A consumer brand sells low-priced household goods online and in discount shops. It wants a round robot vacuum cleaner for people in small flats with hard floors, who would otherwise sweep every day. They press one button and leave it to work. It takes up dust, hair, crumbs and fine sand, gathers dirt from along the skirting, and wipes the floor with a damp cloth. It goes under sofas and beds, and gets away from walls and chair legs by itself. Emptying it needs no tools, and a worn battery must come out with a household screwdriver.

The brand has it made under contract. The maker runs a moulding and assembly plant with its own toolroom, and buys from the usual regional trades: electronics, packaging, springs, sheet metal, castings, turned and headed parts, rubber, textiles, motors and batteries.

| Need | Target or limit |
|---|---|
| Volume | 200,000 a year |
| Price from the factory | at most €6 |
| Rigid body | at most 250 mm across, 60 mm high |
| Mass | at most 600 g |
| Load carried | 50 g of dust and damp cloth |
| Room for dust | at least 0.1 litre |
| Suction | 300 Pa |
| Reach beyond the body | at least 10 mm |
| Speed | at least 0.15 m/s |
| Blocked by furniture | moves off within 3 s |
| Floor edges and joints | crosses 1 mm |
| Electrical power, running | 3.6 W |
| Running time | 1 hour |
| Charging | at most 5 hours, at 5 V over USB-C; plug body 12.35 × 6.5 mm |
| Fall | 0.5 m onto a wooden floor, battery stays in place |

The designer's answer:

**1. What the loads are**

Full, the robot weighs about 550 g, or 5.4 N. I take half of that, 2.7 N, on the driven tyres. With a friction of 0.6 they can pull 1.6 N.

A hard moment is the rear wheel pair meeting a 1 mm edge. On a wheel of 11 mm radius that takes 2.7 N × 0.46 = 1.2 N, plus up to 0.2 N of cloth drag. So 1.4 N is needed and 1.6 N is available. If only 40 % of the weight rests on the driven tyres, it is 1.7 N against 1.3, and the robot's momentum has to help. The share has to be worked out from the parts' weights; if it falls short of half, the rear wheels must move back or weight forward, and the 40 g cell alone would shift it little.

**2. Getting away from a wall without sensors**

The usual answer is two driven wheels, bumper switches and a processor. It adds a motor, switches and a programmed board to a €6 product. Two drive motors at 0.5 A and a fan at 0.45 A would also empty a 1.5 Ah cell in 1.03 hours, which leaves nothing for ageing.

I choose a bump-and-go turret instead. Two 22 mm wheels sit fast on one axle in a turret that swivels freely. A vertical shaft drives the axle through a 12-tooth pinion and a 20-tooth crown gear. In free running the scrub of the tyres holds the heading. When the body is blocked, the shaft's torque carries the turret round until the robot can leave. The tyres' grip can hold 1.6 N × 11 mm × 12/20 = 10.6 mN·m at the shaft. I estimate the swivel's own drag at 3.5 mN·m. No wire enters the turret, so it can turn endlessly.

The turret's 4 mm acetal neck runs in a tube 7.6 mm long. At the tube's mouth the pull bends it with 1.6 N × 23.4 mm = 37 N·mm. Round its 2.14 mm bore that makes at most 6.5 MPa. Doubled for the notch at its shoulder it is 13 MPa, against at least 20 that acetal bears in repeated bending. The flange sits 1.0 mm clear of the chassis, of which tilting in the neck's play takes about 0.4.

**3. One motor for wheels, swivel and brushes**

A 130-size motor gives 1.1 mN·m at 7,500 rpm. A single-start worm on 24 teeth, then 20:12, make 40:1. The axle turns at 188 rpm, or 0.22 m/s. At an assumed 45 % efficiency the train gives 20 mN·m at the axle, of which 12 are rated for the wheels and the rest goes to the brushes. The 1 mm edge takes 1.4 N × 11 mm = 15 mN·m for a moment, well under the 60 mN·m peak.

Separate brush motors would again cost money and current. A 14-tooth pinion under the worm wheel drives a 30-tooth gear on each brush spindle, at 146 rpm. One idler on the right and two on the left make both brushes sweep inward at the front. The brushes sweep circles of 84 mm and reach 16 mm past the rim.

The worm is brass, because it is small, fast and pressed on a 2 mm shaft. Gears are acetal or PA6 and run in grease.

**4. Dust over the fan, under 60 mm**

A dust box beside the fan would keep only the deep sump over the inlet: 128 × 25 × 27 mm, or 0.09 litre before anything stands in it. That misses 0.1 litre. So the box also spreads as a shallow shelf over the fan, which brings its room to about 0.16 litre, after pipe, filter and finger wells. The stack still ends at 51 mm, and the button at 52.

Air enters between a nozzle lip and a soft scraper, and rises through a 44 × 5 mm slot and a standpipe. It lifts a silicone flap, passes down through a felt filter into the fan, and leaves by slots in the rear floor. The standpipe ends 8.8 mm above the shelf, and the flap shuts it when the fan stops.

**5. Suction from a flat fan**

A 55 mm impeller with 15 blades covers a flat 300-size motor at 9,000 rpm. I estimate 1.4 l/s against 300 Pa, of which 0.5 leak back past the labyrinth. The remaining 0.9 l/s through 220 mm² is 4 m/s. That suits dust and fine sand, not rice or gravel. Crumbs over 3.5 mm can't pass under the nozzle lip, and it isn't shown that smaller ones and hair rise. The air speed they need has to be worked out; if it is over 4 m/s, the slot must be narrower. The estimate asks for 0.42 W of air power from 0.85 W at the shaft. Half is a hopeful efficiency for so small a fan.

**6. A cloth that can't stop the robot**

A cloth fixed to the floor plate would take weight off the tyres. Here a plate slides on two hooks and lies on the cloth. Together they weigh about 0.25 N when damp, so they drag with under 0.2 N. It can rise 1.7 mm, so a 1 mm edge passes under it. Apart from wheels and mop, the lowest rigid piece is the turret cap, 2.4 mm up.

**7. Cell, charging and protection**

One 18650 cell of 1.5 Ah feeds 0.95 A for 1.5 / 0.95 = 1.6 hours. Three AA NiMH cells would weigh about 80 g against 40 g and take more floor.

The cell lies behind a door with one screw. Ribs let only its button reach the plus contact, and stop it after at most 1 mm endwise in a fall. A 0.5 A charger sits behind a USB-C socket, and watches a thermistor on the cell. The main board switches both motors, cuts them off when one stalls, and holds them off while charging. Straight from a full cell they would take 0.95 A × 4.2 V = 4.0 W or more, over the 3.6 W allowed. So while the cell is above 3.7 V, the board must pulse both motors: they then get 3.7 V on average and take 3.5 W. That needs a comparator and a few small parts, but no processor, and isn't in the model yet. Eleven wires end in six keyed plugs, and clips keep the floor runs in place.

**8. Making it at 200,000 a year**

- *Shell, chassis, cases, lid, covers:* ABS, injection moulded, mostly 1.2 to 1.6 mm thick, with draft and straight pulls. Slides are kept for hinge knuckles, latches and barbs.
- *Gears, spindles, turret body:* acetal or PA6, injection moulded. Each ring of teeth lies in one mould half, so that it runs true.
- *Hubs, wheels, impeller, motor cup:* PP, moulded. The hubs are then drilled for stapled tufts.
- *Tyres and scraper:* TPE, moulded.
- *Worm:* turned from bar. *Axle and turret shaft:* cold-headed or cut wire, knurled.
- *Gaskets, flap, filter, cloth:* die-cut. *Contacts:* stamped phosphor bronze.
- *Boards:* FR4, etched and fitted with their components.
- *Bought:* motors, cell, thermistor, tufts, switch, plugs and sockets, hook-and-loop strips, thrust washer, pins and screws.

**9. Assembly and service**

1. Press crown gear and wheels on the axle, and stretch on the tyres. Press the pinion on the turret shaft.
2. Put pins and turret into the gear case. Lay in two idlers and press on the main gear while they can still turn into mesh. Add the third idler, spindles, wheel set, turret cap and motor, then the cover.
3. Screw the drive to the chassis. Snap in the rear wheels and fit the scraper.
4. Snap in the fan motor, press on the impeller and screw down its cover.
5. Fit gaskets, contacts and boards, and plug in the wires.
6. Set the button on its switch, lower the shell and drive six screws from below.
7. Fit cell, door, dust box, lid, brushes and mop.

The user opens the lid and lifts out the dust box. Brushes pull off, the cloth peels off, and one screw frees the cell door.

**10. Check against the brief**

| Target | Verdict |
|---|---|
| Volume | the processes suit it: moulded, die-cut, headed or turned; mould cavities and assembly hours are still to be planned |
| €6 | not costed, which must be done before release, floor sensors included; served by one drive motor, no obstacle sensors or processor, and snap fits |
| 250 × 60 mm | met: 221 across, 52 high over the button |
| 600 g | about 500 g by estimate; to be weighed |
| 50 g load | allowed for in the wheel loads; to be tested |
| 0.1 litre | room about 0.16; usable fill to be tested |
| 300 Pa | to be tested; the fan's efficiency is the risk, so its blades and spiral have to be worked out first |
| 10 mm reach | met: 16 mm |
| 0.15 m/s | met: 0.22 at rated motor speed |
| Moves off in 3 s | to be tested; depends on grip and swivel drag |
| 1 mm edges | clearance met; to be tested, since grip alone may not lift the rear wheels |
| 3.6 W | missed on a full cell, at 4.0 W, until step 3 below is done, and then to be measured: rated currents give 0.95 A × 3.7 V = 3.5 W, but the motors' loads are estimates |
| 1 hour | met: 1.6 hours from a new cell at rated current |
| Charging | met: 1.5 Ah / 0.5 A = 3 hours, up to 4 with the final taper; the opening passes the plug |
| 0.5 m fall | missed until step 2 below is done, and then to be tested; the cell door's plate is near its limit |

Two weak spots come with the price, and stay open. The robot covers the floor by chance, not by plan; the brand has yet to say whether that will do. Dusty tyres lose the grip that both pulling and steering rely on; a tread or rubber that keeps it must be found.

A third is a hazard: the robot can't sense stairs, and could fall on someone below.

The model that follows has none of these changes yet. To be done next:

1. Fit floor sensors round the rim that cut both motors at a drop, whichever way the turret pulls. Their number and reach have to be worked out; they add to the price, and under 0.1 W is left for them.
2. Strengthen the cell door, until its plate, tabs and screw seat all bear the cell's blow in the fall with a clear margin. If the chassis stops dead, that blow is 0.04 kg × 9.81 m/s² × 0.5 m = 0.2 J. A stiffer plate bows less but loads the tabs and the screw harder, so the three have to be worked out together.
3. Add the motors' pulsing to the main board.

All three hold up the release.

design.py (build123d, millimetres) builds the pieces and their assembly, and ends with product, the parts list, where each made piece names the folder of its shop programs. Its other words: bodies: what moves as one, the first standing still; joins: how the copies of a body hold; joints: a tree, each at 0 in the pose drawn; after: joints that move first; holds_by: the pair that keeps a setting, or hand, or load; lifted: off the floor for this move; flexible: thin and springy; stops: copies that meet at the end of a range; couples: gears, screws, belts and cables; rolls: how it runs on the floor; cables: drawn only; order: each copy with the way it comes from, and how far; show: about six seconds of the product at work; set: formed after fitting; comes_out: pulls right out; along: threaded on before the wire is fixed; limbs: a latch, tab or flap that bends as part of its piece; yearly: how many are made in a year; spec: the ratings, loads, sizes and flows of such a product; turn: leaves its place by turning; drives: what moves each axis; tools: tool points with their payload. Part 1 of 3:

FILE: design.py
"""Round mini sweeping robot: bump-and-go turret, two side brushes, fan, dust box and mop. +y is forward."""
import math
from functools import cache

from build123d import *


# Mouldings in general
WALL, THIN, DRAFT, FINE_DRAFT = 1.6, 1.2, 1.0, 0.6
PLAY, FINE_PLAY, GRIP = 0.2, 0.14, 0.06  # running clearance, that of the turret's bearings, and press interference, on the diameter
PIN_GRIP, PLUG_GRIP, TYRE_GRIP = 0.02, 0.2, 0.4  # trapped steel pin in ABS, moulding in moulding, and rubber on its rim
SHAFT_D = 2.0
SCREW_D, PILOT_D, CLEAR_D, BOSS_D = 2.3, 1.9, 2.7, 4.8
BIG_SCREW_D, BIG_PILOT_D, BIG_CLEAR_D = 2.6, 2.15, 2.9

# Top shell
RADIUS, HEIGHT, SKIRT_Z = 110.5, 51.0, 10.0
DECK_R, GROOVE_R, GROOVE_Z = 98.0, 102.4, 47.4
RIM_R, RIM_INNER_Z, RIM_OUTER_Z = 109.7, 50.4, 48.2
GAP_X, GAP_Y, GAP_W = 103.0, 21.5, 6.8
NOTCH_W, NAIL_R, NAIL_OUT, NAIL_Z = 27.0, 13.0, 2.4, 45.4
SEAM_BLEND, BUTTON_BLEND = 0.6, 0.9  # the deck and the lid have a brushed grain along y, etched into the moulds and not drawn
LEDGE_Z, TROUGH_Z = 48.6, 37.4
WELL_HALF, WELL_FRONT, WELL_R, WELL_Z = 66.0, 14.6, 84.5, 30.0
SUMP_REAR, SUMP_Z, PROP_X, LEAD_IN = -14.0, 17.6, 38.0, 1.5
TOWER_R, TOWER_ANGLES, TOWER_SEAT_Z, SHELL_BOSS_D = 101.0, (0, 57, 123, 180, 237, 303), 28.0, 5.4

# Lid and button
LID_HALF, LID_FRONT, LID_R, LID_T, LID_GAP = 79.0, 23.0, 92.0, 1.8, 0.9
LID_FRONT_CORNER, LID_REAR_CORNER = 9.0, 28.0
HINGE_X, HINGE_Y, HINGE_Z, HINGE_D, HINGE_FLATS, HINGE_SNAP, KNUCKLE_W, LID_OPEN = 72.5, 14.0, 47.6, 2.6, 2.2, 0.3, 6.0, 100
KEEPER_Y, KEEPER_Z, LATCH_W, LATCH_TIP_Z, BARB = -90.5, 37.4, 10.0, 34.4, 0.8
LATCH_BEND = 6  # degrees
BUTTON_Y, BUTTON_L, BUTTON_W, BUTTON_GAP, BUTTON_CROWN_Z = 54.0, 32.0, 20.0, 0.5, 52.0
LAMP_D, LAMP_BACK = 2.0, 5.0
COLLAR_Z, BUTTON_TRAVEL, BUTTON_LATCHED = 46.0, 2.0, 1.5

# Chassis
FLOOR_Z, FLOOR_R, LIP_R, LIP_Z = 6.0, 100.0, 108.2, 14.0
FLOOR_TOP = FLOOR_Z + WALL
SLOT_Y, SLOT_L, SLOT_W, SLOT_RIM, NOZZLE_Z = -1.1, 44.0, 5.0, 2.6, 3.5  # 0.9 l/s rise through the slot at 4 m/s
GASKET_T, GASKET_W, GASKET_SQUEEZE = 2.0, 3.2, 0.6  # soft polyurethane foam, 4 kPa at this squeeze
CHIMNEY_Z = SUMP_Z - GASKET_T + GASKET_SQUEEZE
SCRAPER_Y, SCRAPER_L, SCRAPER_Z = -7.2, 62.0, PLAY / 2  # it meets the floor once the wheels' play is taken up
STRIP_Y, STRIP_Z, STRIP_PITCH = -11.8, 12.0, 26.0
SPRUE_AT, SPRUE_D, GATE_ROOM = (12.0, -14.5), 4.0, 0.5
REAR_X, REAR_Y, REAR_W, REAR_PIN_L = 60.0, -55.0, 8.0, 22.0
PIN_ARM_X, PIN_ARM_W, PIN_SLIT_W, PIN_SLIT_L = 9.2, 1.6, 1.8, 10.0  # the sprung arms that hold a rear wheel's pin, at their tops
CLIPS = [(48, -18, 0), (48, 18, 0), (-48, -10, 0), (-48, 18, 0), (0, 26, 90)]

# Mop: it floats, and lies on the floor with its own weight of 0.25 N when damp
MOP_L, MOP_W, MOP_Y, MOP_T, MOP_CORNER = 92.0, 56.0, -46.0, 1.5, 6.0
PATCH_L, PATCH_W, PATCH_Y, PATCH_T = 80.0, 10.0, 22.5, 0.8
MOP_HOOK_W, MOP_HOOK_T, MOP_BARB, MOP_DROP = 8.0, THIN, 0.7, 0.6
MOP_LEDGE_Z = MOP_T + 2 * PATCH_T
MOP_RISE = FLOOR_Z - MOP_LEDGE_Z - THIN

# Cell bay, for an IEC 18650 cell
CELL_D, CELL_L, CELL_MOST_D, POLE_D, POLE_H = 18.4, 65.0, 19.0, 6.6, 1.2
BAY_X, BAY_L, BAY_W, BAY_Z, CELL_Z = 79.0, 73.0, 19.4, 26.7, 17.3
DOOR_HALF, DOOR_REAR, DOOR_FRONT, DOOR_TAB_X, DOOR_SCREW_Y, DOOR_SEAT_Z = 11.5, -38.5, 43.0, 7.0, -46.0, 9.4
SCOOP_X, SCOOP_Y, SCOOP_W, SCOOP_Z, MARK_Y = -14.0, -26.5, 16.0, 24.0, 20.0
CONTACT_Y, CONTACT_Z = 41.0, BAY_Z + WALL + 1  # above the bay, so that the foot springs too
CONTACT_T, CONTACT_W, CONTACT_TAIL, CONTACT_R = 0.4, 8.0, 6.0, 1.2
PLUS_GUARD_Y, MINUS_GUARD_Y = CELL_L / 2 - POLE_H + 0.02, CELL_L / 2 + 1  # faces of the ribs that stop the cell
BEAD_D, BEAD_L = 3.0, 5.0  # thermistor
CONTACT_LEGS, CONTACT_BENDS = (4.9, 10.6, 3.5), (75.5, 45)  # the cell presses each knee back by 0.7, with 3 N

# Side brushes
BRUSH_X, BRUSH_Y, BRUSH_R, TUFTS, TUFT_PHASE, TUFT_TIP_W = 58.0, 62.0, 42.0, 12, 13, 8.4
HUB_R, HUB_RING, HUB_T, HUB_BOSS_R, HUB_Z, HUB_TOP = 12.0, 5.3, 3.5, 3.6, 2.8, 10.0
HEX_AF, HEX_PLAY, HEX_Z, DETENT_Z, DETENT, FINGER_W = 4.6, 0.1, 3.2, 8.8, 0.4, 1.8  # a brush goes on and off with about 10 N
TUFT_D, TUFT_GRIP, TUFT_DEPTH, TUFT_Z, TUFT_SLOPE, TUFT_TIP_Z = 1.8, 0.1, 4.0, 5.2, 15, 0.2  # the floor bends the tips up by 3
RECESS_R, RECESS_Z, SPINDLE_D = 17.0, 10.5, 6.4

# Bump-and-go turret
TURRET_Y, TURRET_R, FLANGE_R, FLANGE_Z = 76.0, 18.5, 20.3, 19.8
NECK_D, NECK_TOP, TUBE_D, SHOULDER_R, WASHER_T = 4.0, 31.0, 6.3, 3.5, 0.8
WHEEL_R, WHEEL_X, WHEEL_W, WHEEL_RIM_R = 11.0, 10.4, 4.0, 8.5
AXLE_L, BEARING_X, TURRET_SCREW_Y, CAP_Z, CAP_SEAT_Z = 25.0, 6.9, 13.9, 2.4, 8.6
SEAT_D, COLLAR_D, COLLAR_X, COLLAR_T, THRUST_X = 2.6, 3.6, -5.2, 0.8, 6.15  # the crown gear's seat on the axle, and its back against the rib
TURRET_SHAFT_L, PINION_Z, PINION_W, SPIGOT_D, SPIGOT_Z, SPIGOT_TOP, BORE_FLOOR = 20.0, 15.6, 3.9, 3.2, 36.6, 39.6, 1.0
TURRET_WELL_R, TURRET_WELL_Z = 20.5, 17.2  # the flange clears the well by 1.0, of which the neck's play takes 0.45

# Gearing: worm 24:1 and crown 20:12 make 40:1 to the wheels; the brushes run at 14:30 of the turret shaft
WORM_M, WORM_D, WORM_L, WORM_WHEEL_TEETH = 0.5, 6.0, 10.0, 24
CROWN_M, PINION_TEETH, CROWN_TEETH, CROWN_INNER_R, CROWN_OUTER_R = 0.6, 12, 20, 5.7, 7.0
TRAIN_M, MAIN_TEETH, SMALL_TEETH, LARGE_TEETH, SPINDLE_TEETH = 0.8, 14, 30, 54, 30
BACKLASH, FIRST_IDLER_ANGLE, GATE_PAD_R, GATE_PAD_D = 0.16, 234, 4.5, 1.4
GEAR_Z, GEAR_W, FACE_W, WORM_WHEEL_TOP, IDLER_PIN_Z, IDLER_PIN_L = 25.5, 4.0, 3.6, 35.0, 22.6, 10.0

# Gear case, and a motor to the outline of the FA-130
CASE_Z, CASE_FLOOR, CASE_TOP, CASE_WALL = 23.4, 25.0, 30.3, 1.5
CASE_HALF, CASE_REAR, CASE_FRONT, CASE_CORNER, BULGE_R = 73.2, 41.0, 78.0, 14.0, 24.7
CASE_SCREWS = [(-47, 44), (8, 44), (46, 44), (12, 97), (-43, 75)]
CASE_MOUNTS = [(0, 37.5), (0, 103.4), (76.6, 59), (-76.6, 59)]
MOTOR_D, MOTOR_FLATS, MOTOR_L, MOTOR_FACE_X, MOTOR_TAB_Y, MOTOR_TAB_Z = 20.1, 15.1, 25.0, -7.2, 5.5, 4.0
NOSE_D, NOSE_L, TAIL_D, TAIL_L, MOTOR_SHAFT_L, MOTOR_SHAFT_OUT = 6.15, 1.7, 9.9, 2.3, 38.0, 9.4
MOTOR_Y, MOTOR_Z = TURRET_Y + (WORM_M * WORM_WHEEL_TEETH + WORM_D) / 2, CASE_FLOOR + MOTOR_FLATS / 2
MOTOR_BACK_X, COVER_TOP = MOTOR_FACE_X - MOTOR_L - TAIL_L, CASE_TOP + CASE_WALL
MOTOR_ROOM_X, MOTOR_ROOM_Z = MOTOR_FACE_X + MOTOR_SHAFT_OUT - MOTOR_SHAFT_L - 0.8, CASE_FLOOR + MOTOR_FLATS + 0.3
WORM_BORE_L, WORM_DRILL_D, WORM_UNREAMED = WORM_L / 2 + MOTOR_FACE_X + MOTOR_SHAFT_OUT, 1.85, 0.5

# Fan and 300-size motor: at 9000 rpm and 0.9 mN m it moves 1.4 l/s against 300 Pa, of which 0.5 run back through the seal
FAN_Y, IMPELLER_R, BLADES, BLADE_INNER_R, BLADE_SWEEP, BACKPLATE_R = -57.0, 27.5, 15, 18.8, 20, 22.0
IMPELLER_Z, IMPELLER_RING_Z, IMPELLER_HUB_Z, FAN_SHAFT_TOP = 10.6, 20.0, 22.0, 25.4
FAN_MOTOR_D, FAN_MOTOR_H, CUP_R, FAN_LEAD_ANGLE = 24.4, 12.3, 14.0, 20
CUP_ARMS, CUP_ARM_W, CUP_ARM_L, CUP_BARB, CUP_CATCH_Z, CUP_SEAT_Z = (60, 180, 300), 4.6, 9.0, 0.5, 8.7, 10.0
CUP_GIVE, CUP_HOLE_R, CUP_BEAD_W = 0.2, 3.4, 1.0  # the cup's top gives this much while its barbs pass their ledges
TONGUE_ANGLE, TONGUE_R, SPIRAL_END_R, OUTLET_REAR = -116, 32.6, 41.0, (-37.0, -44.5)
SPIRAL_Z, FAN_COVER_T, FAN_EYE_R, FAN_SCREW_ANGLES = 22.4, 1.4, 16.0, (-45, 50, 130)
FAN_SEAT_Z = WELL_Z - GASKET_T + GASKET_SQUEEZE
VENTS, VENT_PITCH = 5, 4.9
SEAL_R, SEAL_T, SEAL_GAP, SEAL_Z = BACKPLATE_R + 0.7, 1.0, 0.4, 23.2

# Dust box
BOX_GAP, BOX_TOP, STANDPIPE_Z, STANDPIPE_FLARE, GRIP_X, GRIP_Y = 0.6, 46.2, 40.0, 0.4, 16.0, -20.0
BOX_SPRUE_Y, BOX_SPRUE_D = SUMP_REAR + 5, 3.0
FILTER_AT, FILTER_R, FILTER_Z, FILTER_T = (0, -54.5), 24.0, 37.5, 2.0
FLAP_T, FLAP_LAP, FLAP_STRAP_W, FLAP_EAR_D, FLAP_OPEN = 0.5, 1.5, 4.0, 9.0, 25  # some 35 Pa lift it
STUD_X, STUD_Y, STUD_D, STUD_HEAD_D, STUD_HEAD_H = 13.0, 7.9, 2.8, 4.6, 0.8
CATCH_X, CATCH_Z, CATCH_W, CATCH_BARB, PLUG_DEPTH, PLUG_PLAY = WELL_HALF - BOX_GAP, 36.7, 8.0, 0.85, 4.4, 0.15
STRAP_W, STRAP_T, TAB_Z, TAB_OUT = 14.0, 1.5, 32.4, 2.4  # about 5 N on its tab free a strap

# Boards
PCB_T, BOARD_L, BOARD_W, BOARD_Y, BOARD_Z, BOARD_SCREW_X = 1.6, 70.0, 30.0, 51.0, 37.4, 21.0
SOCKET_X, SOCKET_PITCH, SOCKET_MOUTH, PLUG_END, LEAD_Z, LEAD_D = 28.75, 9.0, 6.25, 8.0, 2.4, 1.2  # JST PH, 2.0 pitch
SWITCH_W, SWITCH_H, PLUNGER_H, PLUNGER = 5.8, 5.5, 10.5, (3.0, 2.0)
USB_ANGLE, USB_R, USB_Z, USB_L, USB_W, USB_SCREW_X, USB_SCREW_Y, USB_LEAD_X = 203, 93.4, 14.2, 28.0, 28.0, 5.0, 10.5, -7.75
USB_OPENING = (13.0, 7.4)  # passes a USB Type-C plug body of 12.35 x 6.5
BOARD_SOCKETS = [(1, 1), (1, -1), (-1, 1), (-1, -1)]  # side and row: cell, fan, drive motor, and the three-way link to the charger
BOARD_TOP = BOARD_Z + PCB_T
SIDES = (1, -1)


def polar(r, angle, centre=(0, 0)):
    return (centre[0] + r * math.cos(math.radians(angle)), centre[1] + r * math.sin(math.radians(angle)))


def bearing(a, b):
    return math.degrees(math.atan2(b[1] - a[1], b[0] - a[0]))


def centres(teeth_a, teeth_b):
    return TRAIN_M * (teeth_a + teeth_b) / 2


def idler_between(a, reach_a, b, reach_b):
    """The place, to the left of the line from a to b, of a wheel that meshes with both."""
    span = math.dist(a, b)
    return polar(reach_a, bearing(a, b) + math.degrees(math.acos((span**2 + reach_a**2 - reach_b**2) / (2 * span * reach_a))), a)


def meshed(at, teeth, driver_at, driver_teeth, driver_turn):
    """The angle at which a wheel's gap faces its driver's tooth."""
    line = bearing(driver_at, at)
    return (line + 180 - (180 - (line - driver_turn) * driver_teeth) / teeth) % (360 / teeth)


TURRET_AT, RIGHT_AT, LEFT_AT, FAN_AT = (0, TURRET_Y), (BRUSH_X, BRUSH_Y), (-BRUSH_X, BRUSH_Y), (0, FAN_Y)
LARGE_AT = idler_between(TURRET_AT, centres(MAIN_TEETH, LARGE_TEETH), RIGHT_AT, centres(LARGE_TEETH, SPINDLE_TEETH))
FIRST_AT = polar(centres(MAIN_TEETH, SMALL_TEETH), FIRST_IDLER_ANGLE, TURRET_AT)
SECOND_AT = idler_between(FIRST_AT, centres(SMALL_TEETH, SMALL_TEETH), LEFT_AT, centres(SMALL_TEETH, SPINDLE_TEETH))
IDLERS = [LARGE_AT, FIRST_AT, SECOND_AT]
LARGE_TURN = meshed(LARGE_AT, LARGE_TEETH, TURRET_AT, MAIN_TEETH, 0)
FIRST_TURN = meshed(FIRST_AT, SMALL_TEETH, TURRET_AT, MAIN_TEETH, 0)
SECOND_TURN = meshed(SECOND_AT, SMALL_TEETH, FIRST_AT, SMALL_TEETH, FIRST_TURN)
RIGHT_TURN = meshed(RIGHT_AT, SPINDLE_TEETH, LARGE_AT, LARGE_TEETH, LARGE_TURN)
LEFT_TURN = meshed(LEFT_AT, SPINDLE_TEETH, SECOND_AT, SMALL_TEETH, SECOND_TURN) - 360 / SPINDLE_TEETH
TOWERS = [polar(TOWER_R, a) for a in TOWER_ANGLES]
STRIP_SCREWS = [(k * STRIP_PITCH, STRIP_Y) for k in (-1, 0, 1)]
PIN_ARMS = [(s * REAR_X + k * PIN_ARM_X, REAR_Y) for s in SIDES for k in SIDES]
STUDS = [(s * STUD_X, STUD_Y) for s in SIDES]
BOARD_SCREWS = [(s * BOARD_SCREW_X, BOARD_Y) for s in SIDES]
USB_PLACE = Rot(0, 0, USB_ANGLE) * Pos(USB_R, 0, 0)
USB_SCREWS = [tuple((USB_PLACE * Pos(USB_SCREW_X, s * USB_SCREW_Y)).position)[:2] for s in SIDES]
LID_STOP_Y = HINGE_Y + (LID_FRONT - HINGE_Y) * math.cos(math.radians(LID_OPEN)) + (HEIGHT - LID_T - HINGE_Z) * math.sin(math.radians(LID_OPEN))
CROWN_X = CROWN_M * PINION_TEETH / 2


def spiral_r(angle):
    return TONGUE_R + (SPIRAL_END_R - TONGUE_R) * (angle - TONGUE_ANGLE) / (180 - TONGUE_ANGLE)


FAN_SCREWS = [polar(spiral_r(a) + 3.4, a) for a in FAN_SCREW_ANGLES] + [(-SPIRAL_END_R - 3.4, -FAN_EYE_R)]


# Features that many mouldings share

def turned(*corners):
    """A solid of revolution about Z through corners (r, z) or (r, z, fillet radius)."""
    with BuildPart() as solid:
        with BuildSketch(Plane.XZ) as section:
            Polygon(*[c[:2] for c in corners], align=None)
            for r, z, radius in [c for c in corners if len(c) == 3 and c[2] > 0]:
                fillet(section.vertices().sort_by_distance((r, z, 0))[0], radius)
        revolve(axis=Axis.Z)
    return solid.part


def post(d, root, tip, angle=FINE_DRAFT, lead=0.0):
    """A drafted boss or core pin, d across at its tip, which has a chamfer of lead."""
    spread, way = abs(tip - root) * math.tan(math.radians(angle)), math.copysign(1, tip - root)
    end = [(d / 2, tip - way * lead), (d / 2 - lead, tip)] if lead else [(d / 2, tip)]
    return turned((0, root), (d / 2 + spread, root), *end, (0, tip))


def bore(d, mouth, floor, angle=0.0, lead=0.3):
    """A cored hole, d across at its mouth, which has a lead-in."""
    way, taper = math.copysign(1, floor - mouth), abs(floor - mouth) * math.tan(math.radians(angle))
    return turned((0, mouth), (d / 2 + lead, mouth), (d / 2, mouth + way * lead), (d / 2 - taper, floor), (0, floor))


def drafted(outline, root, tip, angle=DRAFT):
    """The outline at height root, narrowing by the draft toward height tip."""
    with BuildPart() as solid:
        extrude(Pos(0, 0, root) * outline, amount=tip - root, dir=(0, 0, 1))
        if angle:
            walls = [f for f in solid.faces() if abs(f.normal_at().Z) < 0.5]
            draft(walls, Plane(origin=(0, 0, root), z_dir=(0, 0, tip - root)), angle)
    return solid.part


def panel(x0, x1, y0, y1, corner=0.0):
    with BuildSketch() as outline:
        with Locations(((x0 + x1) / 2, (y0 + y1) / 2)):
            Rectangle(abs(x1 - x0), abs(y1 - y0))
        if corner:
            fillet(outline.vertices(), corner)
    return outline.sketch


def block(x0, x1, y0, y1, root, tip, corner=0.0, angle=DRAFT):
    return drafted(panel(x0, x1, y0, y1, corner), root, tip, angle)


def arched(half, front, radius, front_corner, rear_corner, grow):
    """Straight at the front and sides, concentric with the deck at the rear."""
    with BuildSketch() as outline:
        Circle(radius + grow)
        add(panel(-half - grow, half + grow, -RADIUS, front + grow), mode=Mode.INTERSECT)
        fillet([v for v in outline.vertices() if v.Y > 0], front_corner + grow)
        fillet([v for v in outline.vertices() if v.Y < 0 and abs(v.X) > half + grow - 1], rear_corner + grow)
    return outline.sketch


def lid_outline(grow=0.0):
    return arched(LID_HALF, LID_FRONT, LID_R, LID_FRONT_CORNER, LID_REAR_CORNER, grow)


def well_outline(grow=0.0):
    return arched(WELL_HALF, WELL_FRONT, WELL_R, 10, 22, grow)


def button_outline(grow=0.0):
    with BuildSketch() as outline:
        SlotOverall(BUTTON_L + 2 * grow, BUTTON_W + 2 * grow)
    return outline.sketch


def slot_outline(grow=0.0):
    return panel(-SLOT_L / 2 - grow, SLOT_L / 2 + grow, SLOT_Y - SLOT_W / 2 - grow, SLOT_Y + SLOT_W / 2 + grow, 2 + grow)


def involute(angle):
    return math.tan(angle) - angle


def teeth_outline(module, teeth):
    """Involute teeth of 20 degrees, thinned by half the backlash; one tooth points along +x."""
    pitch = module * teeth / 2
    base, root, tip = pitch * math.cos(math.radians(20)), pitch - 1.25 * module, pitch + module
    foot = max(base, root)
    radii = (foot, (foot + 2 * pitch + tip) / 4, tip)
    halves = [math.degrees((math.pi * module - BACKLASH) / (4 * pitch) + involute(math.radians(20)) - involute(math.acos(base / r))) for r in radii]
    with BuildSketch() as outline:
        with BuildLine():
            for k in range(teeth):
                middle, step = 360 * k / teeth, 360 / teeth
                for s in SIDES:
                    ThreePointArc(*[polar(r, middle + s * h) for r, h in zip(radii, halves)])
                Line(polar(tip, middle - halves[2]), polar(tip, middle + halves[2]))
                gap = [polar(foot, middle + halves[0]), polar(root, middle + halves[0]), polar(root, middle + step - halves[0]), polar(foot, middle + step - halves[0])]
                Polyline(*(gap if foot > root else gap[1:3]))
        make_face()
    return outline.sketch


# Top shell, lid and button

def stepped_tub(inset, top, floor, sump, foot=0.0):
    """The dust well's form: shallow over the fan, with a sump over the suction slot. Both floors have a chamfer of foot."""
    with BuildPart() as tub:
        add(drafted(well_outline(-inset), top, sump))
        add(block(-RADIUS, RADIUS, -RADIUS, SUMP_REAR + inset, sump - 1, floor), mode=Mode.SUBTRACT)
        if foot:
            sump_floor, shelf = tub.faces().filter_by(Plane.XY).sort_by(Axis.Z)[:2]
            chamfer([*sump_floor.edges(), *shelf.edges().sort_by(Axis.Y)[:-1]], foot)
    return tub.part


def nail_outline(grow):
    """The crescent in the notch's floor, by which a nail gets under the lid's edge."""
    with BuildSketch() as outline:
        with Locations((0, NAIL_R - LID_R - NAIL_OUT)):
            Circle(NAIL_R + grow)
        add(panel(-NOTCH_W, NOTCH_W, -RADIUS, KEEPER_Y - 0.3 + grow), mode=Mode.INTERSECT)
    return outline.sketch


@cache
def shell_form(w):
    """The shell's outside for w = 0, and the room under it for w = WALL."""
    foot, over, edge = SKIRT_Z - w, HEIGHT + 1, 0 if w else 1
    with BuildPart() as form:
        add(turned((0, foot), (RADIUS - w, foot), (RIM_R - w, RIM_OUTER_Z - 0.75 * w, edge * 1.0), (GROOVE_R + 0.4 + w, RIM_INNER_Z - 1.35 * w, edge * 0.5),
                   (GROOVE_R + w, GROOVE_Z - w), (DECK_R + 0.4 - w, GROOVE_Z - w), (DECK_R - w, HEIGHT - w, edge * 0.8), (0, HEIGHT - w)))
        for s in SIDES:  # the two gaps between the rim's arcs
            front, rear = GAP_Y + GAP_W / 2 + w, GAP_Y - GAP_W / 2 - w
            add(block(s * (GAP_X - w), s * (RADIUS + 5), rear, front, over, foot - 1, angle=FINE_DRAFT), mode=Mode.SUBTRACT)
            add(block(s * (DECK_R + 0.5), s * (RADIUS + 5), rear, front, over, GROOVE_Z - w, angle=FINE_DRAFT), mode=Mode.SUBTRACT)
        recess = drafted(lid_outline(LID_GAP + w), over, TROUGH_Z - w)
        with BuildPart(mode=Mode.SUBTRACT):  # the lid's seat, deepened to a trough where its front edge swings down
            add(recess)
            add(block(-RADIUS, RADIUS, -RADIUS, LID_STOP_Y + 0.04 - w, TROUGH_Z - w - 1, LEDGE_Z - w), mode=Mode.SUBTRACT)
        add(block(-NOTCH_W / 2 - w, NOTCH_W / 2 + w, -DECK_R - 2, -LID_R + 3 + w, over, GROOVE_Z - w), mode=Mode.SUBTRACT)  # finger notch
        if not w:  # the deck's edge is blended along the lid's seam and into the notch
            deck = form.faces().filter_by(Plane.XY).sort_by(Axis.Z)[-1]
            fillet([e for e in deck.edges() if math.hypot((e @ 0.5).X, (e @ 0.5).Y) < DECK_R - 1.5], SEAM_BLEND)
        add(drafted(nail_outline(w), GROOVE_Z - w + 0.1, NAIL_Z - w), mode=Mode.SUBTRACT)
        add(stepped_tub(-w, over, WELL_Z - w, SUMP_Z - w), mode=Mode.SUBTRACT)
        reach, half = WELL_HALF + TAB_OUT + 2.6 + w, STRAP_W / 2 + 2.5 + w
        add(block(-reach, reach, GRIP_Y - half, GRIP_Y + half, over, WELL_Z - w + 0.5, corner=1.5 + w) - block(3 - WELL_HALF, WELL_HALF - 3, -RADIUS, RADIUS, 0, over, angle=0), mode=Mode.SUBTRACT)  # room for the dust cover's straps
        if not w:  # lead-in of the well's mouth
            add(drafted(well_outline(LEAD_IN + 0.1), LEDGE_Z + 0.1, LEDGE_Z - LEAD_IN - 0.3, 45), mode=Mode.SUBTRACT)
    return form.part


def hinge_windows():
    half = KNUCKLE_W / 2 + 0.4
    return [block(s * HINGE_X - half, s * HINGE_X + half, HINGE_Y - 4.5, HINGE_Y + 2, TROUGH_Z - WALL - 0.1, LEDGE_Z + 0.5, angle=FINE_DRAFT) for s in SIDES]


def latch_way():
    """The latch's slot; above the keeper's edge it falls back along the barb's arc."""
    with BuildPart() as way:
        with BuildSketch(Plane.YZ):
            Polygon((KEEPER_Y + 0.05, KEEPER_Z + 0.1), (KEEPER_Y - 0.5, KEEPER_Z + 4.5), (KEEPER_Y - 0.7, HEIGHT), (KEEPER_Y + 3.6, HEIGHT), (KEEPER_Y + 3.4, KEEPER_Z + 0.1), align=None)
        extrude(amount=LATCH_W / 2 + 0.6, both=True)
    return way.part


@cache
def make_top_shell():
    with BuildPart() as shell:
        add(shell_form(0))
        add(shell_form(WALL), mode=Mode.SUBTRACT)
        with Locations((0, BUTTON_Y)):  # the button's collar
            add(drafted(button_outline(BUTTON_GAP + 1.1), HEIGHT - 1, COLLAR_Z))
            add(drafted(button_outline(BUTTON_GAP + 0.1), HEIGHT + 0.5, COLLAR_Z - 0.5), mode=Mode.SUBTRACT)
        fillet(shell.faces().filter_by(Plane.XY).sort_by(Axis.Z)[-1].inner_wires()[0].edges(), BUTTON_BLEND)
        with Locations(*TOWERS):  # screw bosses
            add(post(SHELL_BOSS_D, GROOVE_Z - 1, TOWER_SEAT_Z + WALL, lead=0.4))
            add(bore(BIG_PILOT_D, TOWER_SEAT_Z + WALL, GROOVE_Z - WALL, FINE_DRAFT), mode=Mode.SUBTRACT)
        with Locations(*[(s * PROP_X, 0) for s in SIDES]):  # posts that carry the sump on the chassis
            add(post(4, SUMP_Z - 1, FLOOR_TOP + 0.1, DRAFT))
        add(drafted(slot_outline(GASKET_W + 0.5), SUMP_Z - WALL - 0.1, SUMP_Z + 0.1), mode=Mode.SUBTRACT)  # way for the suction chimney
        add(block(-BOX_SPRUE_D, BOX_SPRUE_D, BOX_SPRUE_Y - BOX_SPRUE_D, SLOT_Y, SUMP_Z - WALL - 0.1, SUMP_Z + 0.1, corner=1.5), mode=Mode.SUBTRACT)  # notch that clears the dust box's sprue mark
        with Locations(FAN_AT):  # way for the fan's inlet
            add(post(2 * FAN_EYE_R + 13, WELL_Z - WALL - 0.1, WELL_Z + 0.1), mode=Mode.SUBTRACT)
        add(block(-LATCH_W / 2 - 2, LATCH_W / 2 + 2, KEEPER_Y - 2, KEEPER_Y + 0.1, NAIL_Z - 0.6, KEEPER_Z, angle=FINE_DRAFT))  # keeper of the lid's latch
        add(latch_way(), mode=Mode.SUBTRACT)
        add(hinge_windows(), mode=Mode.SUBTRACT)
        for s in SIDES:  # hinge bars: the knuckles snap over their flats when the lid lies shut, and are locked on once it is open
            with BuildSketch(Plane.YZ.offset(s * HINGE_X)):
                with Locations((HINGE_Y, HINGE_Z)):
                    Circle(HINGE_D / 2)
                    Rectangle(HINGE_FLATS, 2 * HINGE_D, mode=Mode.INTERSECT)
            extrude(amount=KNUCKLE_W / 2 + 0.4, both=True)
        with Locations(USB_PLACE):  # opening for the charging plug
            add(block(USB_L / 2 - 3, USB_L / 2 + 7, -USB_OPENING[0] / 2 - 0.2, USB_OPENING[0] / 2 + 0.2, SKIRT_Z - 1, USB_Z + PCB_T + 1.6 + USB_OPENING[1] / 2), mode=Mode.SUBTRACT)
    return shell.part


@cache
def make_lid():
    under = HEIGHT - LID_T
    with BuildPart() as lid:
        add(drafted(lid_outline(), under, HEIGHT))
        fillet(lid.edges().group_by(Axis.Z)[-1], 0.9)
        with BuildSketch(Plane.XY.offset(under)):  # bead that rests on the shell's ledge
            add(lid_outline(-1))
            add(lid_outline(-2.2), mode=Mode.SUBTRACT)
            add(panel(-RADIUS, RADIUS, HINGE_Y - 8, RADIUS), mode=Mode.SUBTRACT)
            add(panel(-NOTCH_W / 2, NOTCH_W / 2, -RADIUS, 0), mode=Mode.SUBTRACT)
        extrude(amount=LEDGE_Z - under, dir=(0, 0, 1))
        with BuildSketch(Plane.XY.offset(under)):  # rib that holds the dust box down on its gaskets
            add(well_outline(-7))
            add(well_outline(-8), mode=Mode.SUBTRACT)
        extrude(amount=BOX_TOP + THIN - under, dir=(0, 0, 1))
        with BuildSketch(Plane.YZ, mode=Mode.PRIVATE) as latch:  # latch: 30 degrees in and 45 out, so that a nail under the edge opens it
            face = KEEPER_Y + 0.3
            Polygon((face, under), (face + 0.1, KEEPER_Z + 0.4), (KEEPER_Y - BARB, KEEPER_Z - BARB), (face + 0.2, LATCH_TIP_Z), (face + 1.3, LATCH_TIP_Z), (face + 1.45, under), align=None)
        add(extrude(Plane.YZ * latch.sketch_local, amount=LATCH_W, both=True, mode=Mode.PRIVATE) & block(-LATCH_W / 2, LATCH_W / 2, -LID_R, -LID_R + 5, under, LATCH_TIP_Z - 1, angle=FINE_DRAFT))
        for s in SIDES:  # knuckles that snap over the hinge bars
            with BuildSketch(Plane.YZ.offset(s * HINGE_X)):
                with Locations((HINGE_Y, HINGE_Z)):
                    Polygon((-2.7, 2.2), (-2.4, -2.6), (2.4, -2.6), (2.7, 2.2), align=None)
                    Circle((HINGE_D + PLAY) / 2, mode=Mode.SUBTRACT)
                    throat = (HINGE_FLATS - HINGE_SNAP) / 2
                    Polygon((-throat, 0), (-throat, -1.5), (-throat - 0.5, -2.7), (throat + 0.5, -2.7), (throat, -1.5), (throat, 0), align=None, mode=Mode.SUBTRACT)
            extrude(amount=KNUCKLE_W / 2, both=True)
    return lid.part


@cache
def make_button():
    dome_r, seat = 170.0, BOARD_TOP + PLUNGER_H
    with BuildPart() as button:
        add(drafted(button_outline(), COLLAR_Z, BUTTON_CROWN_Z + 1))
        with Locations((0, 0, BUTTON_CROWN_Z - dome_r)):
            Sphere(dome_r, rotation=(90, 0, 0), mode=Mode.INTERSECT)
        fillet(button.faces().filter_by(GeomType.SPHERE)[0].edges(), 0.9)
        add(drafted(button_outline(1.4), COLLAR_Z, COLLAR_Z - THIN))  # flange
        add(drafted(button_outline(-THIN), COLLAR_Z - THIN, HEIGHT - 0.9), mode=Mode.SUBTRACT)
        add(block(-2.5, 2.5, -2, 2, HEIGHT - 0.8, seat - 2.5, corner=0.8))  # socket for the switch's plunger
        with Locations((0, 0, seat)):
            Box(PLUNGER[0] - GRIP, PLUNGER[1] - GRIP, 3, align=(Align.CENTER, Align.CENTER, Align.MAX), mode=Mode.SUBTRACT)
        with Locations((0, -LAMP_BACK)):
            Hole(LAMP_D / 2, 2 * HEIGHT)
    return button.part


# Chassis

def spiral_outline(grow=0.0):
    """The fan's spiral and its outlet toward the rear, about the fan's axis."""
    start = TONGUE_ANGLE + 2.2 * grow
    angles = [start + (180 - start) * k / 6 for k in range(7)]
    points = [polar(spiral_r(a) + grow, a) for a in angles]
    with BuildSketch() as outline:
        with BuildLine():
            for k in (0, 2, 4):
                ThreePointArc(*points[k:k + 3])
            Polyline(points[-1], (points[-1][0], OUTLET_REAR[0] - 0.8 * grow), (points[0][0], OUTLET_REAR[1] - 1.3 * grow), points[0])
        make_face()
    return outline.sketch


def scoop_outline(grow=0.0):
    """Room for a fingertip beside the cell, about the bay's middle."""
    with BuildSketch() as outline:
        with Locations((SCOOP_X, SCOOP_Y)):
            Circle(SCOOP_W / 2 + grow)
            Rectangle(-SCOOP_X - 3, SCOOP_W + 2 * grow, align=(Align.MIN, Align.CENTER))
    return outline.sketch


def door_outline(grow=0.0):
    with BuildSketch() as outline:
        add(panel(-DOOR_HALF - grow, DOOR_HALF + grow, DOOR_REAR - grow, DOOR_FRONT + grow, 2.5 + grow))
        with Locations((0, DOOR_SCREW_Y + 5)):
            SlotCenterToCenter(10, 10 + 2 * grow, rotation=90)
        add(scoop_outline(1.3 + grow))
    return outline.sketch


def vault(half_x, half_y, top, along, radius):
    """A drafted pocket from under the floor, rounded over its top."""
    with BuildPart() as pocket:
        add(block(-half_x, half_x, -half_y, half_y, FLOOR_Z - 1, top, angle=FINE_DRAFT))
        fillet(pocket.edges().group_by(Axis.Z)[-1].filter_by(along), radius)
    return pocket.part


@cache
def chassis_pockets(w):
    """What opens downward: the rooms themselves for w = 0, and their outsides for w = WALL."""
    below, pockets = FLOOR_Z - 1, []
    pockets.append(Pos(TURRET_AT) * post(2 * (TURRET_WELL_R + w), below, TURRET_WELL_Z + w))
    for s in SIDES:
        pockets.append(Pos(s * BRUSH_X, BRUSH_Y) * turned((0, below), (RECESS_R + 0.8 + 1.25 * w, below), (HUB_R + 1.5 + 0.5 * w, RECESS_Z + w), (0, RECESS_Z + w)))
        pockets.append(Pos(s * REAR_X, REAR_Y) * vault(REAR_W / 2 + 1 + w, WHEEL_R + 1.4 + w, 2 * WHEEL_R + 1.2 + w, Axis.X, WHEEL_R + 0.6 + w))
        pockets.append(Pos(s * REAR_X, REAR_Y) * block(-REAR_PIN_L / 2 - 0.3 - w, REAR_PIN_L / 2 + 0.3 + w, -1.1 - 0.75 * w, 1.1 + 0.75 * w, below, WHEEL_R + SHAFT_D / 2 + w, angle=FINE_DRAFT))
    pockets.append(Pos(BAY_X, 0) * vault(BAY_W / 2 + w, BAY_L / 2 + w, BAY_Z + w, Axis.Y, 5 + w))
    pockets.append(Pos(BAY_X, 0) * drafted(scoop_outline(w), below, SCOOP_Z + w))
    pockets.append(Pos(BAY_X, 0) * drafted(door_outline(PLAY + w), below, FLOOR_TOP + w))
    pockets.append(Pos(BAY_X, DOOR_SCREW_Y) * post(7.8 + 2 * w, below, DOOR_SEAT_Z + w))
    pockets += [Pos(at) * post(5.6 + 1.75 * w, below, TOWER_SEAT_Z + w) for at in TOWERS]
    return pockets


def under_floor(reach=RADIUS):
    """All that lies below the chassis's dish."""
    return turned((0, -reach), (reach, -reach), (reach, SKIRT_Z), (LIP_R, SKIRT_Z), (FLOOR_R, FLOOR_Z), (0, FLOOR_Z))


def chassis_dish():
    return turned((0, FLOOR_Z), (FLOOR_R, FLOOR_Z), (LIP_R, SKIRT_Z), (LIP_R - 0.1, LIP_Z - 0.5), (LIP_R - 0.6, LIP_Z), (LIP_R - 1.4, LIP_Z),
                  (LIP_R - 1.5, SKIRT_Z + 1.1), (FLOOR_R - 0.4, FLOOR_TOP), (0, FLOOR_TOP))


def dish_rise(r):
    """The height of the dish's sloping edge over its floor."""
    return max(0, r - FLOOR_R) * (SKIRT_Z - FLOOR_Z) / (LIP_R - FLOOR_R)


def pin_windows():
    """Openings over the barbs that hold the rear wheels' pins."""
    half = (PIN_ARM_W + PIN_SLIT_W) / 2
    return [Pos(at) * block(-half, half, -1.12, 1.12, WHEEL_R + 3, WHEEL_R - 1, angle=FINE_DRAFT) for at in PIN_ARMS]


def pin_slits():
    """Slits through wall and floor, which leave each of those barbs on a sprung arm."""
    top, edge = WHEEL_R + SHAFT_D / 2 + WALL, PIN_ARM_W / 2
    return [Pos(at) * block(s * edge, s * (edge + PIN_SLIT_W), -PIN_SLIT_L / 2, PIN_SLIT_L / 2, top, FLOOR_Z, angle=3) for at in PIN_ARMS for s in SIDES]


def tab_windows():
    """Openings through which the cell door's tabs reach over the floor."""
    return [Pos(BAY_X + s * DOOR_TAB_X, DOOR_FRONT) * block(-2.3, 2.3, -3.6, 3, FLOOR_TOP + 3, FLOOR_TOP) for s in SIDES]


def cup_windows():
    """Openings through the floor, under the ledges on which the motor cup's barbs catch."""
    half = CUP_ARM_W / 2 + 0.5
    return [Pos(FAN_AT) * Rot(0, 0, FAN_LEAD_ANGLE + a) * block(CUP_R - 0.5, CUP_R + CUP_BARB + 0.35, -half, half, FLOOR_Z - 1, CUP_CATCH_Z + 0.05) for a in CUP_ARMS]


def suction_slot():
    return drafted(slot_outline(0.1), NOZZLE_Z, CHIMNEY_Z, FINE_DRAFT)


def pole_guard(side, face):
    """A rib beside a contact, which stops the cell in a fall. At plus, the cell's button passes between the two; its flat end is kept 0.4 off the contact."""
    inner = CONTACT_W / 2 + 0.5
    with BuildPart() as rib:
        add(block(side * inner, side * (inner + 1.4), face, BAY_L / 2 + 0.5, BAY_Z + 0.5, FLOOR_TOP + 2, angle=FINE_DRAFT))
        chamfer(rib.edges().group_by(Axis.Z)[0].sort_by(Axis.Y)[0], 3)
    return rib.part

@cache
def make_chassis():
    root = FLOOR_Z + 1
    with BuildPart() as chassis:
        add(chassis_dish())
        add(chassis_pockets(WALL))
        with Locations(FAN_AT):  # fan: spiral wall, seat of the motor cup, way for the leads
            add(drafted(spiral_outline(1.5), root, SPIRAL_Z, FINE_DRAFT) - drafted(spiral_outline(-0.1), SPIRAL_Z + 1, root - 1, FINE_DRAFT))
            add(turned((CUP_R + 0.05, root), (CUP_R + 2, root), (CUP_R + 1.9, CUP_SEAT_Z), (CUP_R + 0.4, CUP_SEAT_Z), (CUP_R + 0.08, CUP_SEAT_Z - 0.5)))
            with Locations(Rot(0, 0, FAN_LEAD_ANGLE)):
                add(block(10, 42, -1.9, 1.9, SPIRAL_Z + 1, FLOOR_TOP), mode=Mode.SUBTRACT)
                add([block(CUP_R - 1, CUP_R + 2.2, s * 1.4, s * 2.45, root, FLOOR_TOP + 1.8) for s in SIDES])  # keys in the cup's notch
                add([block(BACKPLATE_R - 4, BACKPLATE_R + 2, s * (LEAD_D - 0.08), s * 2.3, root, FLOOR_TOP + 2) for s in SIDES])  # ribs that pinch the leads under the impeller
        posts = [((x, y + FAN_Y), SPIRAL_Z) for x, y in FAN_SCREWS] + [(at, CASE_Z) for at in CASE_MOUNTS] + [(at, STRIP_Z) for at in STRIP_SCREWS] + [(at, USB_Z) for at in USB_SCREWS]
        posts += [((BAY_X, s * CONTACT_Y), CONTACT_Z) for s in SIDES]
        for at, top in posts:
            with Locations(at):
                add(post(BOSS_D, root, top))
        with Locations(*[(BAY_X, s * (BAY_L / 2 + 2)) for s in SIDES]):  # ribs from the bay to the contacts' posts
            add(block(-1.2, 1.2, -1.2, 1.2, root, BAY_Z + WALL, angle=FINE_DRAFT))
        with Locations((BAY_X, DOOR_SCREW_Y)):
            add(post(BOSS_D, root, DOOR_SEAT_Z + 8.5))
        with Locations(RIGHT_AT, LEFT_AT):  # lower bearings of the brush spindles
            add(post(SPINDLE_D + 2.8, RECESS_Z + 1, RECESS_Z + 3))
        with Locations(*TOWERS):  # sockets for the shell's bosses
            add(turned((SHELL_BOSS_D / 2 + 0.15, TOWER_SEAT_Z + WALL), (4.2, TOWER_SEAT_Z + WALL), (4.15, TOWER_SEAT_Z + 3), (SHELL_BOSS_D / 2 + 0.4, TOWER_SEAT_Z + 3)))
        with Locations(*[Pos(x, y) * Rot(0, 0, turn) for x, y, turn in CLIPS]):  # wire clips
            add([block(s * 1.3, s * 2.6, -2, 2, root, FLOOR_TOP + 5) for s in SIDES])
        add(drafted(slot_outline(SLOT_RIM), root, CHIMNEY_Z, FINE_DRAFT))  # suction chimney
        add(under_floor(), mode=Mode.SUBTRACT)
        add(chassis_pockets(0), mode=Mode.SUBTRACT)
        add(drafted(slot_outline(WALL) - panel(-SLOT_L, SLOT_L, -SLOT_L, SLOT_Y - 1), FLOOR_Z, NOZZLE_Z, 3))  # nozzle lip at the front and ends; the scraper is its rear wall
        with Locations(SPRUE_AT):  # pad for the sprue, which is cut off level with that lip
            add(post(SPRUE_D + 0.2, FLOOR_Z, NOZZLE_Z, 3))
        with Locations((BAY_X, 0)):
            add([Rot(0, 0, turn) * pole_guard(s, face) for turn, face in ((0, PLUS_GUARD_Y), (180, MINUS_GUARD_Y)) for s in SIDES])
            for y, turn in ((MARK_Y, 0), (MARK_Y, 90), (-MARK_Y, 0)):  # plus and minus, sunk into the bay's roof
                with Locations(Pos(0, y) * Rot(0, 0, turn)):
                    add(block(-3, 3, -0.6, 0.6, BAY_Z, BAY_Z + 0.4, angle=5), mode=Mode.SUBTRACT)
        for at, top in posts:  # pilot holes
            with Locations(at):
                add(bore(PILOT_D, top, max(top - 15, root + dish_rise(math.hypot(*at) + PILOT_D / 2)), FINE_DRAFT), mode=Mode.SUBTRACT)
        with Locations((BAY_X, DOOR_SCREW_Y)):
            add(bore(PILOT_D, DOOR_SEAT_Z, DOOR_SEAT_Z + 7.3), mode=Mode.SUBTRACT)
        with Locations(*TOWERS):
            add(post(BIG_CLEAR_D, TOWER_SEAT_Z - 0.1, TOWER_SEAT_Z + WALL + 0.1), mode=Mode.SUBTRACT)
        with Locations(TURRET_AT):
            add(post(2 * TURRET_R + 1.2, TURRET_WELL_Z - 1, CASE_Z), mode=Mode.SUBTRACT)
        with Locations(RIGHT_AT, LEFT_AT):
            add(bore(SPINDLE_D + 0.1, RECESS_Z + 3, RECESS_Z - 1), mode=Mode.SUBTRACT)
        add(suction_slot(), mode=Mode.SUBTRACT)
        add(block(-SCRAPER_L / 2 - 0.3, SCRAPER_L / 2 + 0.3, SCRAPER_Y - 0.75, SCRAPER_Y + 0.75, FLOOR_Z - 0.1, FLOOR_TOP + 0.1), mode=Mode.SUBTRACT)  # slit for the scraper
        for k in range(VENTS):  # exhaust slots
            x, rear = -SPIRAL_END_R + 3.2 + k * VENT_PITCH, OUTLET_REAR[0] + 0.8 - 1.3 * k
            with Locations(FAN_AT):
                add(block(x - 1.7, x + 1.7, rear, rear + 20 - 1.2 * k, FLOOR_Z - 1, SKIRT_Z + 1, corner=1), mode=Mode.SUBTRACT)
        for s in SIDES:
            add(block(s * (GAP_X - WALL - 0.1), s * RADIUS, GAP_Y - GAP_W / 2 - WALL - 0.1, GAP_Y + GAP_W / 2 + WALL + 0.1, FLOOR_Z - 1, LIP_Z + 1), mode=Mode.SUBTRACT)  # under the rim's gaps
            with Locations((s * MOP_L / 2, MOP_Y)):  # slots that guide the mop's hooks
                add(block(-s * (MOP_HOOK_T + MOP_BARB + 0.3), s * PLAY, -MOP_HOOK_W / 2 - 0.3, MOP_HOOK_W / 2 + 0.3, FLOOR_Z - 0.1, FLOOR_TOP + 0.1), mode=Mode.SUBTRACT)
            with Locations((BAY_X, 0)):  # windows for the contacts
                add(block(-CONTACT_W / 2 - 0.5, CONTACT_W / 2 + 0.5, s * (BAY_L / 2 - 6.5), s * (BAY_L / 2 - 0.3), BAY_Z - 0.1, CONTACT_Z + 0.1), mode=Mode.SUBTRACT)
        add(block(BAY_X - BEAD_D / 2 - 0.1, BAY_X + BEAD_D / 2 + 0.1, -BEAD_L - 0.1, 7, BAY_Z - 0.1, CONTACT_Z + 0.1), mode=Mode.SUBTRACT)  # the thermistor's window
        add(pin_windows() + tab_windows() + cup_windows(), mode=Mode.SUBTRACT)
        for x, y in PIN_ARMS:  # barbs under the pins
            with BuildSketch(Plane.YZ.offset(x)):
                with Locations((y, WHEEL_R)):
                    for s in SIDES:
                        Polygon((s * 1.3, -0.35), (s * 0.8, -0.85), (s * 1.3, -3), align=None)
            extrude(amount=PIN_ARM_W, both=True)
        add(pin_slits(), mode=Mode.SUBTRACT)
        with Locations((PROP_X, 0)):  # room for the gate marks of the shell's post and of the cell door
            add(post(5, FLOOR_TOP + 0.1, FLOOR_TOP + 0.1 - GATE_ROOM, 5), mode=Mode.SUBTRACT)
        with Locations((BAY_X + DOOR_HALF, 0)):
            add(block(0, PLAY + GATE_ROOM, -2.5, 2.5, FLOOR_Z - 1, FLOOR_TOP), mode=Mode.SUBTRACT)
    return chassis.part


@cache
def make_cell_door():
    with BuildPart() as door:
        add(drafted(door_outline(-0.05), FLOOR_Z, FLOOR_TOP))
        with Locations((0, DOOR_SCREW_Y)):  # sunk seat of the screw
            add(post(7.3, FLOOR_TOP, DOOR_SEAT_Z))
            add(post(4.9, FLOOR_Z, DOOR_SEAT_Z - THIN), mode=Mode.SUBTRACT)
            Hole(CLEAR_D / 2, HEIGHT)
        for s in SIDES:
            add(block(s * DOOR_TAB_X - 2, s * DOOR_TAB_X + 2, DOOR_FRONT - 2.6, DOOR_FRONT + 2, FLOOR_TOP, FLOOR_TOP + THIN))  # tab
            add(block(-6.5, 6.5, s * 20 - 0.65, s * 20 + 0.65, FLOOR_TOP, FLOOR_TOP + 1.8))  # saddle
        with Locations((0, 0, CELL_Z)):
            Cylinder(CELL_MOST_D / 2, CELL_L, rotation=(90, 0, 0), mode=Mode.SUBTRACT)
    return door.part


@cache
def make_cell_contact():
    """A sprung strip: its foot is screwed to a post, and its knee presses on the cell's pole."""
    with BuildPart() as contact:
        with BuildSketch(Plane.XZ):
            with BuildLine():
                for inside in (0, CONTACT_T):
                    line = Line((-CONTACT_TAIL, inside), (CONTACT_LEGS[0], inside))
                    for leg, angle in zip(CONTACT_LEGS[1:], CONTACT_BENDS):
                        bend = JernArc(line @ 1, line % 1, CONTACT_R + inside, -angle)
                        line = Line(bend @ 1, bend @ 1 + (bend % 1) * leg)
                    if inside:
                        Line(tip, line @ 1)
                    tip = line @ 1
                Line((-CONTACT_TAIL, 0), (-CONTACT_TAIL, CONTACT_T))
            make_face()
        extrude(amount=CONTACT_W / 2, both=True)
        Hole(CLEAR_D / 2, 1)
        with Locations((-CONTACT_TAIL + 1.6, 0)):  # solder eye
            Hole(0.6, 1)
    return contact.part


@cache
def make_rear_wheel():
    half = REAR_W / 2
    with BuildPart() as wheel:
        side = [(SHAFT_D / 2 + PLAY / 2, half + 0.5), (2.3, half + 0.5), (2.4, 0.8), (WHEEL_R - 1.9, 0.8), (WHEEL_R - 1.8, half), (WHEEL_R - 0.4, half, 0.6)]
        add(turned(*side, (WHEEL_R, 0), *[(c[0], -c[1], *c[2:]) for c in reversed(side)]))
    return wheel.part


@cache
def make_scraper_lip():
    with BuildPart() as lip:
        add(block(-SCRAPER_L / 2, SCRAPER_L / 2, STRIP_Y - 4.2, SCRAPER_Y + 0.55, FLOOR_TOP, FLOOR_TOP + THIN))
        add(block(-SCRAPER_L / 2, SCRAPER_L / 2, SCRAPER_Y - 0.55, SCRAPER_Y + 0.55, FLOOR_TOP, SCRAPER_Z))
        with Locations(*STRIP_SCREWS):
            Hole(BOSS_D / 2 + 0.2, HEIGHT)
    return lip.part


@cache
def make_inlet_strip():
    rim = FLOOR_TOP + THIN - 0.2
    with BuildPart() as strip:
        add(block(-SCRAPER_L / 2, SCRAPER_L / 2, STRIP_Y - 4.4, STRIP_Y + 5.2, rim, STRIP_Z + 1.4))
        fillet(strip.edges().group_by(Axis.Z)[-1].filter_by(Axis.X), 0.8)
        add(block(-SCRAPER_L, SCRAPER_L, STRIP_Y - 3.1, STRIP_Y + 3.9, rim, STRIP_Z), mode=Mode.SUBTRACT)
        with Locations(*STRIP_SCREWS):
            Hole(CLEAR_D / 2, HEIGHT)
    return strip.part


def mop_outline():
    return panel(-MOP_L / 2, MOP_L / 2, -MOP_W / 2, MOP_W / 2, MOP_CORNER)


def mop_rebates():
    """Room for the fastening strips, which hold the cloth's front and rear edges."""
    return [block(-MOP_L, MOP_L, s * (PATCH_Y - PATCH_W / 2 - 0.6), s * MOP_W, MOP_T, MOP_LEDGE_Z, angle=5) for s in SIDES]


@cache
def make_mop_plate():
    """It backs the cloth, and slides on two hooks in the chassis's floor."""
    edge, catch, trough = MOP_L / 2, FLOOR_TOP + MOP_DROP, PATCH_Y - PATCH_W / 2 - 0.6 - THIN
    with BuildPart() as hook:
        with BuildSketch(Plane.XZ):
            Polygon((edge - MOP_HOOK_T - 0.15, MOP_T), (edge - 0.1, MOP_T), (edge, catch), (edge + MOP_BARB, catch), (edge + MOP_BARB - 0.02, catch + 0.3), (edge - 0.2, catch + 1.9), (edge - MOP_HOOK_T, catch + 1.9), align=None)
        extrude(amount=MOP_HOOK_W, both=True)
        add(block(0, MOP_L, -MOP_HOOK_W / 2, MOP_HOOK_W / 2, MOP_T, catch + 2, angle=FINE_DRAFT), mode=Mode.INTERSECT)
    with BuildPart() as plate:
        add(drafted(mop_outline(), MOP_T, MOP_LEDGE_Z + THIN))
        add(mop_rebates(), mode=Mode.SUBTRACT)
        add(block(-MOP_L, MOP_L, -trough, trough, MOP_LEDGE_Z + THIN, MOP_T + THIN, angle=5), mode=Mode.SUBTRACT)
        with PolarLocations(0, 2):
            add(hook.part)
    return plate.part


@cache
def make_mop_cloth():
    with BuildPart() as cloth:
        extrude(mop_outline(), amount=MOP_T)
    return cloth.part


# Fan

def cup_openings():
    """The slits beside the cup's arms, and the notch for the leads and the chassis's keys."""
    slits = [Rot(0, 0, a) * block(CUP_R - 3, CUP_R + 2, s * CUP_ARM_W / 2, s * (CUP_ARM_W / 2 + 1.4), FLOOR_TOP - 1, FLOOR_TOP + CUP_ARM_L, angle=FINE_DRAFT) for a in CUP_ARMS for s in SIDES]
    return [*slits, block(CUP_R - 3, CUP_R + 2, -2.65, 2.65, FLOOR_TOP - 1, FLOOR_TOP + 2.4)]


@cache
def make_motor_cup():
    """Three sprung arms snap under the ledges of the chassis's seat, and a bead under its springy top holds the motor down."""
    top, seat, barb = FLOOR_TOP + FAN_MOTOR_H, (FAN_MOTOR_D - PLUG_GRIP) / 2, CUP_R + CUP_BARB
    foot, roof, bead = FLOOR_TOP + CUP_GIVE, top + CUP_GIVE, CUP_HOLE_R + CUP_BEAD_W
    barbs = turned((CUP_R - 0.5, foot), (CUP_R - 0.05, foot), (barb, CUP_CATCH_Z - 0.2), (barb, CUP_CATCH_Z), (CUP_R - 0.5, CUP_CATCH_Z))
    with BuildPart() as cup:
        add(turned((CUP_R - 1.1, foot), (CUP_R - 0.1, foot), (CUP_R, CUP_CATCH_Z), (CUP_R - 0.15, top + THIN, 1), (CUP_HOLE_R, top + THIN),
                   (CUP_HOLE_R, top), (bead, top), (bead + 3 * CUP_GIVE, roof), (CUP_R - 1.25, roof)))
        for a in CUP_ARMS:
            with Locations(Rot(0, 0, a)):
                add(barbs & block(0, barb + 1, -CUP_ARM_W / 2 - 0.7, CUP_ARM_W / 2 + 0.7, FLOOR_Z, top, angle=0))
        with BuildSketch(Plane.XY.offset(roof)):  # crush ribs that centre the motor
            with PolarLocations(seat + 0.5, 3):
                Circle(0.5)
        extrude(amount=4 - FAN_MOTOR_H)
        add(cup_openings(), mode=Mode.SUBTRACT)
    return cup.part


def blade_outline():
    """One blade, swept back against the impeller's turning."""
    radii = (BLADE_INNER_R, (BLADE_INNER_R + IMPELLER_R) / 2, IMPELLER_R + 1)
    with BuildSketch() as outline:
        with BuildLine():
            faces = [ThreePointArc(*[polar(r, -BLADE_SWEEP * part + s * math.degrees(0.75 / r)) for r, part in zip(radii, (0, 0.6, 1))]) for s in SIDES]
            for end in (0, 1):
                Line(faces[0] @ end, faces[1] @ end)
        make_face()
    return outline.sketch


def impeller_eye():
    """The room inside the top ring, down to the backplate's edge."""
    return turned((0, IMPELLER_Z + THIN), (BACKPLATE_R, IMPELLER_Z + THIN), (SEAL_R, IMPELLER_RING_Z), (0, IMPELLER_RING_Z))


@cache
def make_impeller():
    ring_top = IMPELLER_RING_Z + THIN
    foot = IMPELLER_Z + THIN  # a blade's inner part is drafted upward, and its tip, under the ring, downward
    tip = drafted(blade_outline(), IMPELLER_RING_Z, foot, FINE_DRAFT) & post(2 * IMPELLER_R - 0.4, IMPELLER_RING_Z, foot)
    blade = (drafted(blade_outline(), foot, IMPELLER_RING_Z - 0.5, FINE_DRAFT) & impeller_eye()) + (tip - impeller_eye())
    with BuildPart() as impeller:
        add(turned((0, IMPELLER_HUB_Z), (CUP_R + 0.7, IMPELLER_HUB_Z, 1.5), (CUP_R + 2.6, IMPELLER_Z), (BACKPLATE_R, IMPELLER_Z), (BACKPLATE_R, IMPELLER_Z + THIN),
                   (CUP_R + 3.6, IMPELLER_Z + THIN), (CUP_R + 1.7, IMPELLER_HUB_Z + THIN, 2.5), (2.8, IMPELLER_HUB_Z + THIN), (2.2, FAN_SHAFT_TOP + BORE_FLOOR, 0.8), (0, FAN_SHAFT_TOP + BORE_FLOOR)))
        add(bore(SHAFT_D - GRIP, IMPELLER_HUB_Z, FAN_SHAFT_TOP), mode=Mode.SUBTRACT)  # blind: the shaft's end is the stop
        add(turned((SEAL_R, IMPELLER_RING_Z), (IMPELLER_R, IMPELLER_RING_Z), (IMPELLER_R, ring_top), (SEAL_R + SEAL_T, ring_top), (SEAL_R + SEAL_T - 0.03, SEAL_Z), (SEAL_R + 0.05, SEAL_Z)))  # top ring with its sealing collar
        with PolarLocations(0, BLADES):
            add(blade)
    return impeller.part


def fan_cover_form():
    top = SPIRAL_Z + FAN_COVER_T
    with BuildPart() as form:
        with BuildSketch(Plane.XY.offset(SPIRAL_Z)):
            add(spiral_outline(1.6))
            with Locations(*FAN_SCREWS):
                Circle(3.3)
        extrude(amount=FAN_COVER_T, dir=(0, 0, 1))
        add(turned((0, top), (IMPELLER_R, top), (FAN_EYE_R + 5, FAN_SEAT_Z), (0, FAN_SEAT_Z)))
    return form.part
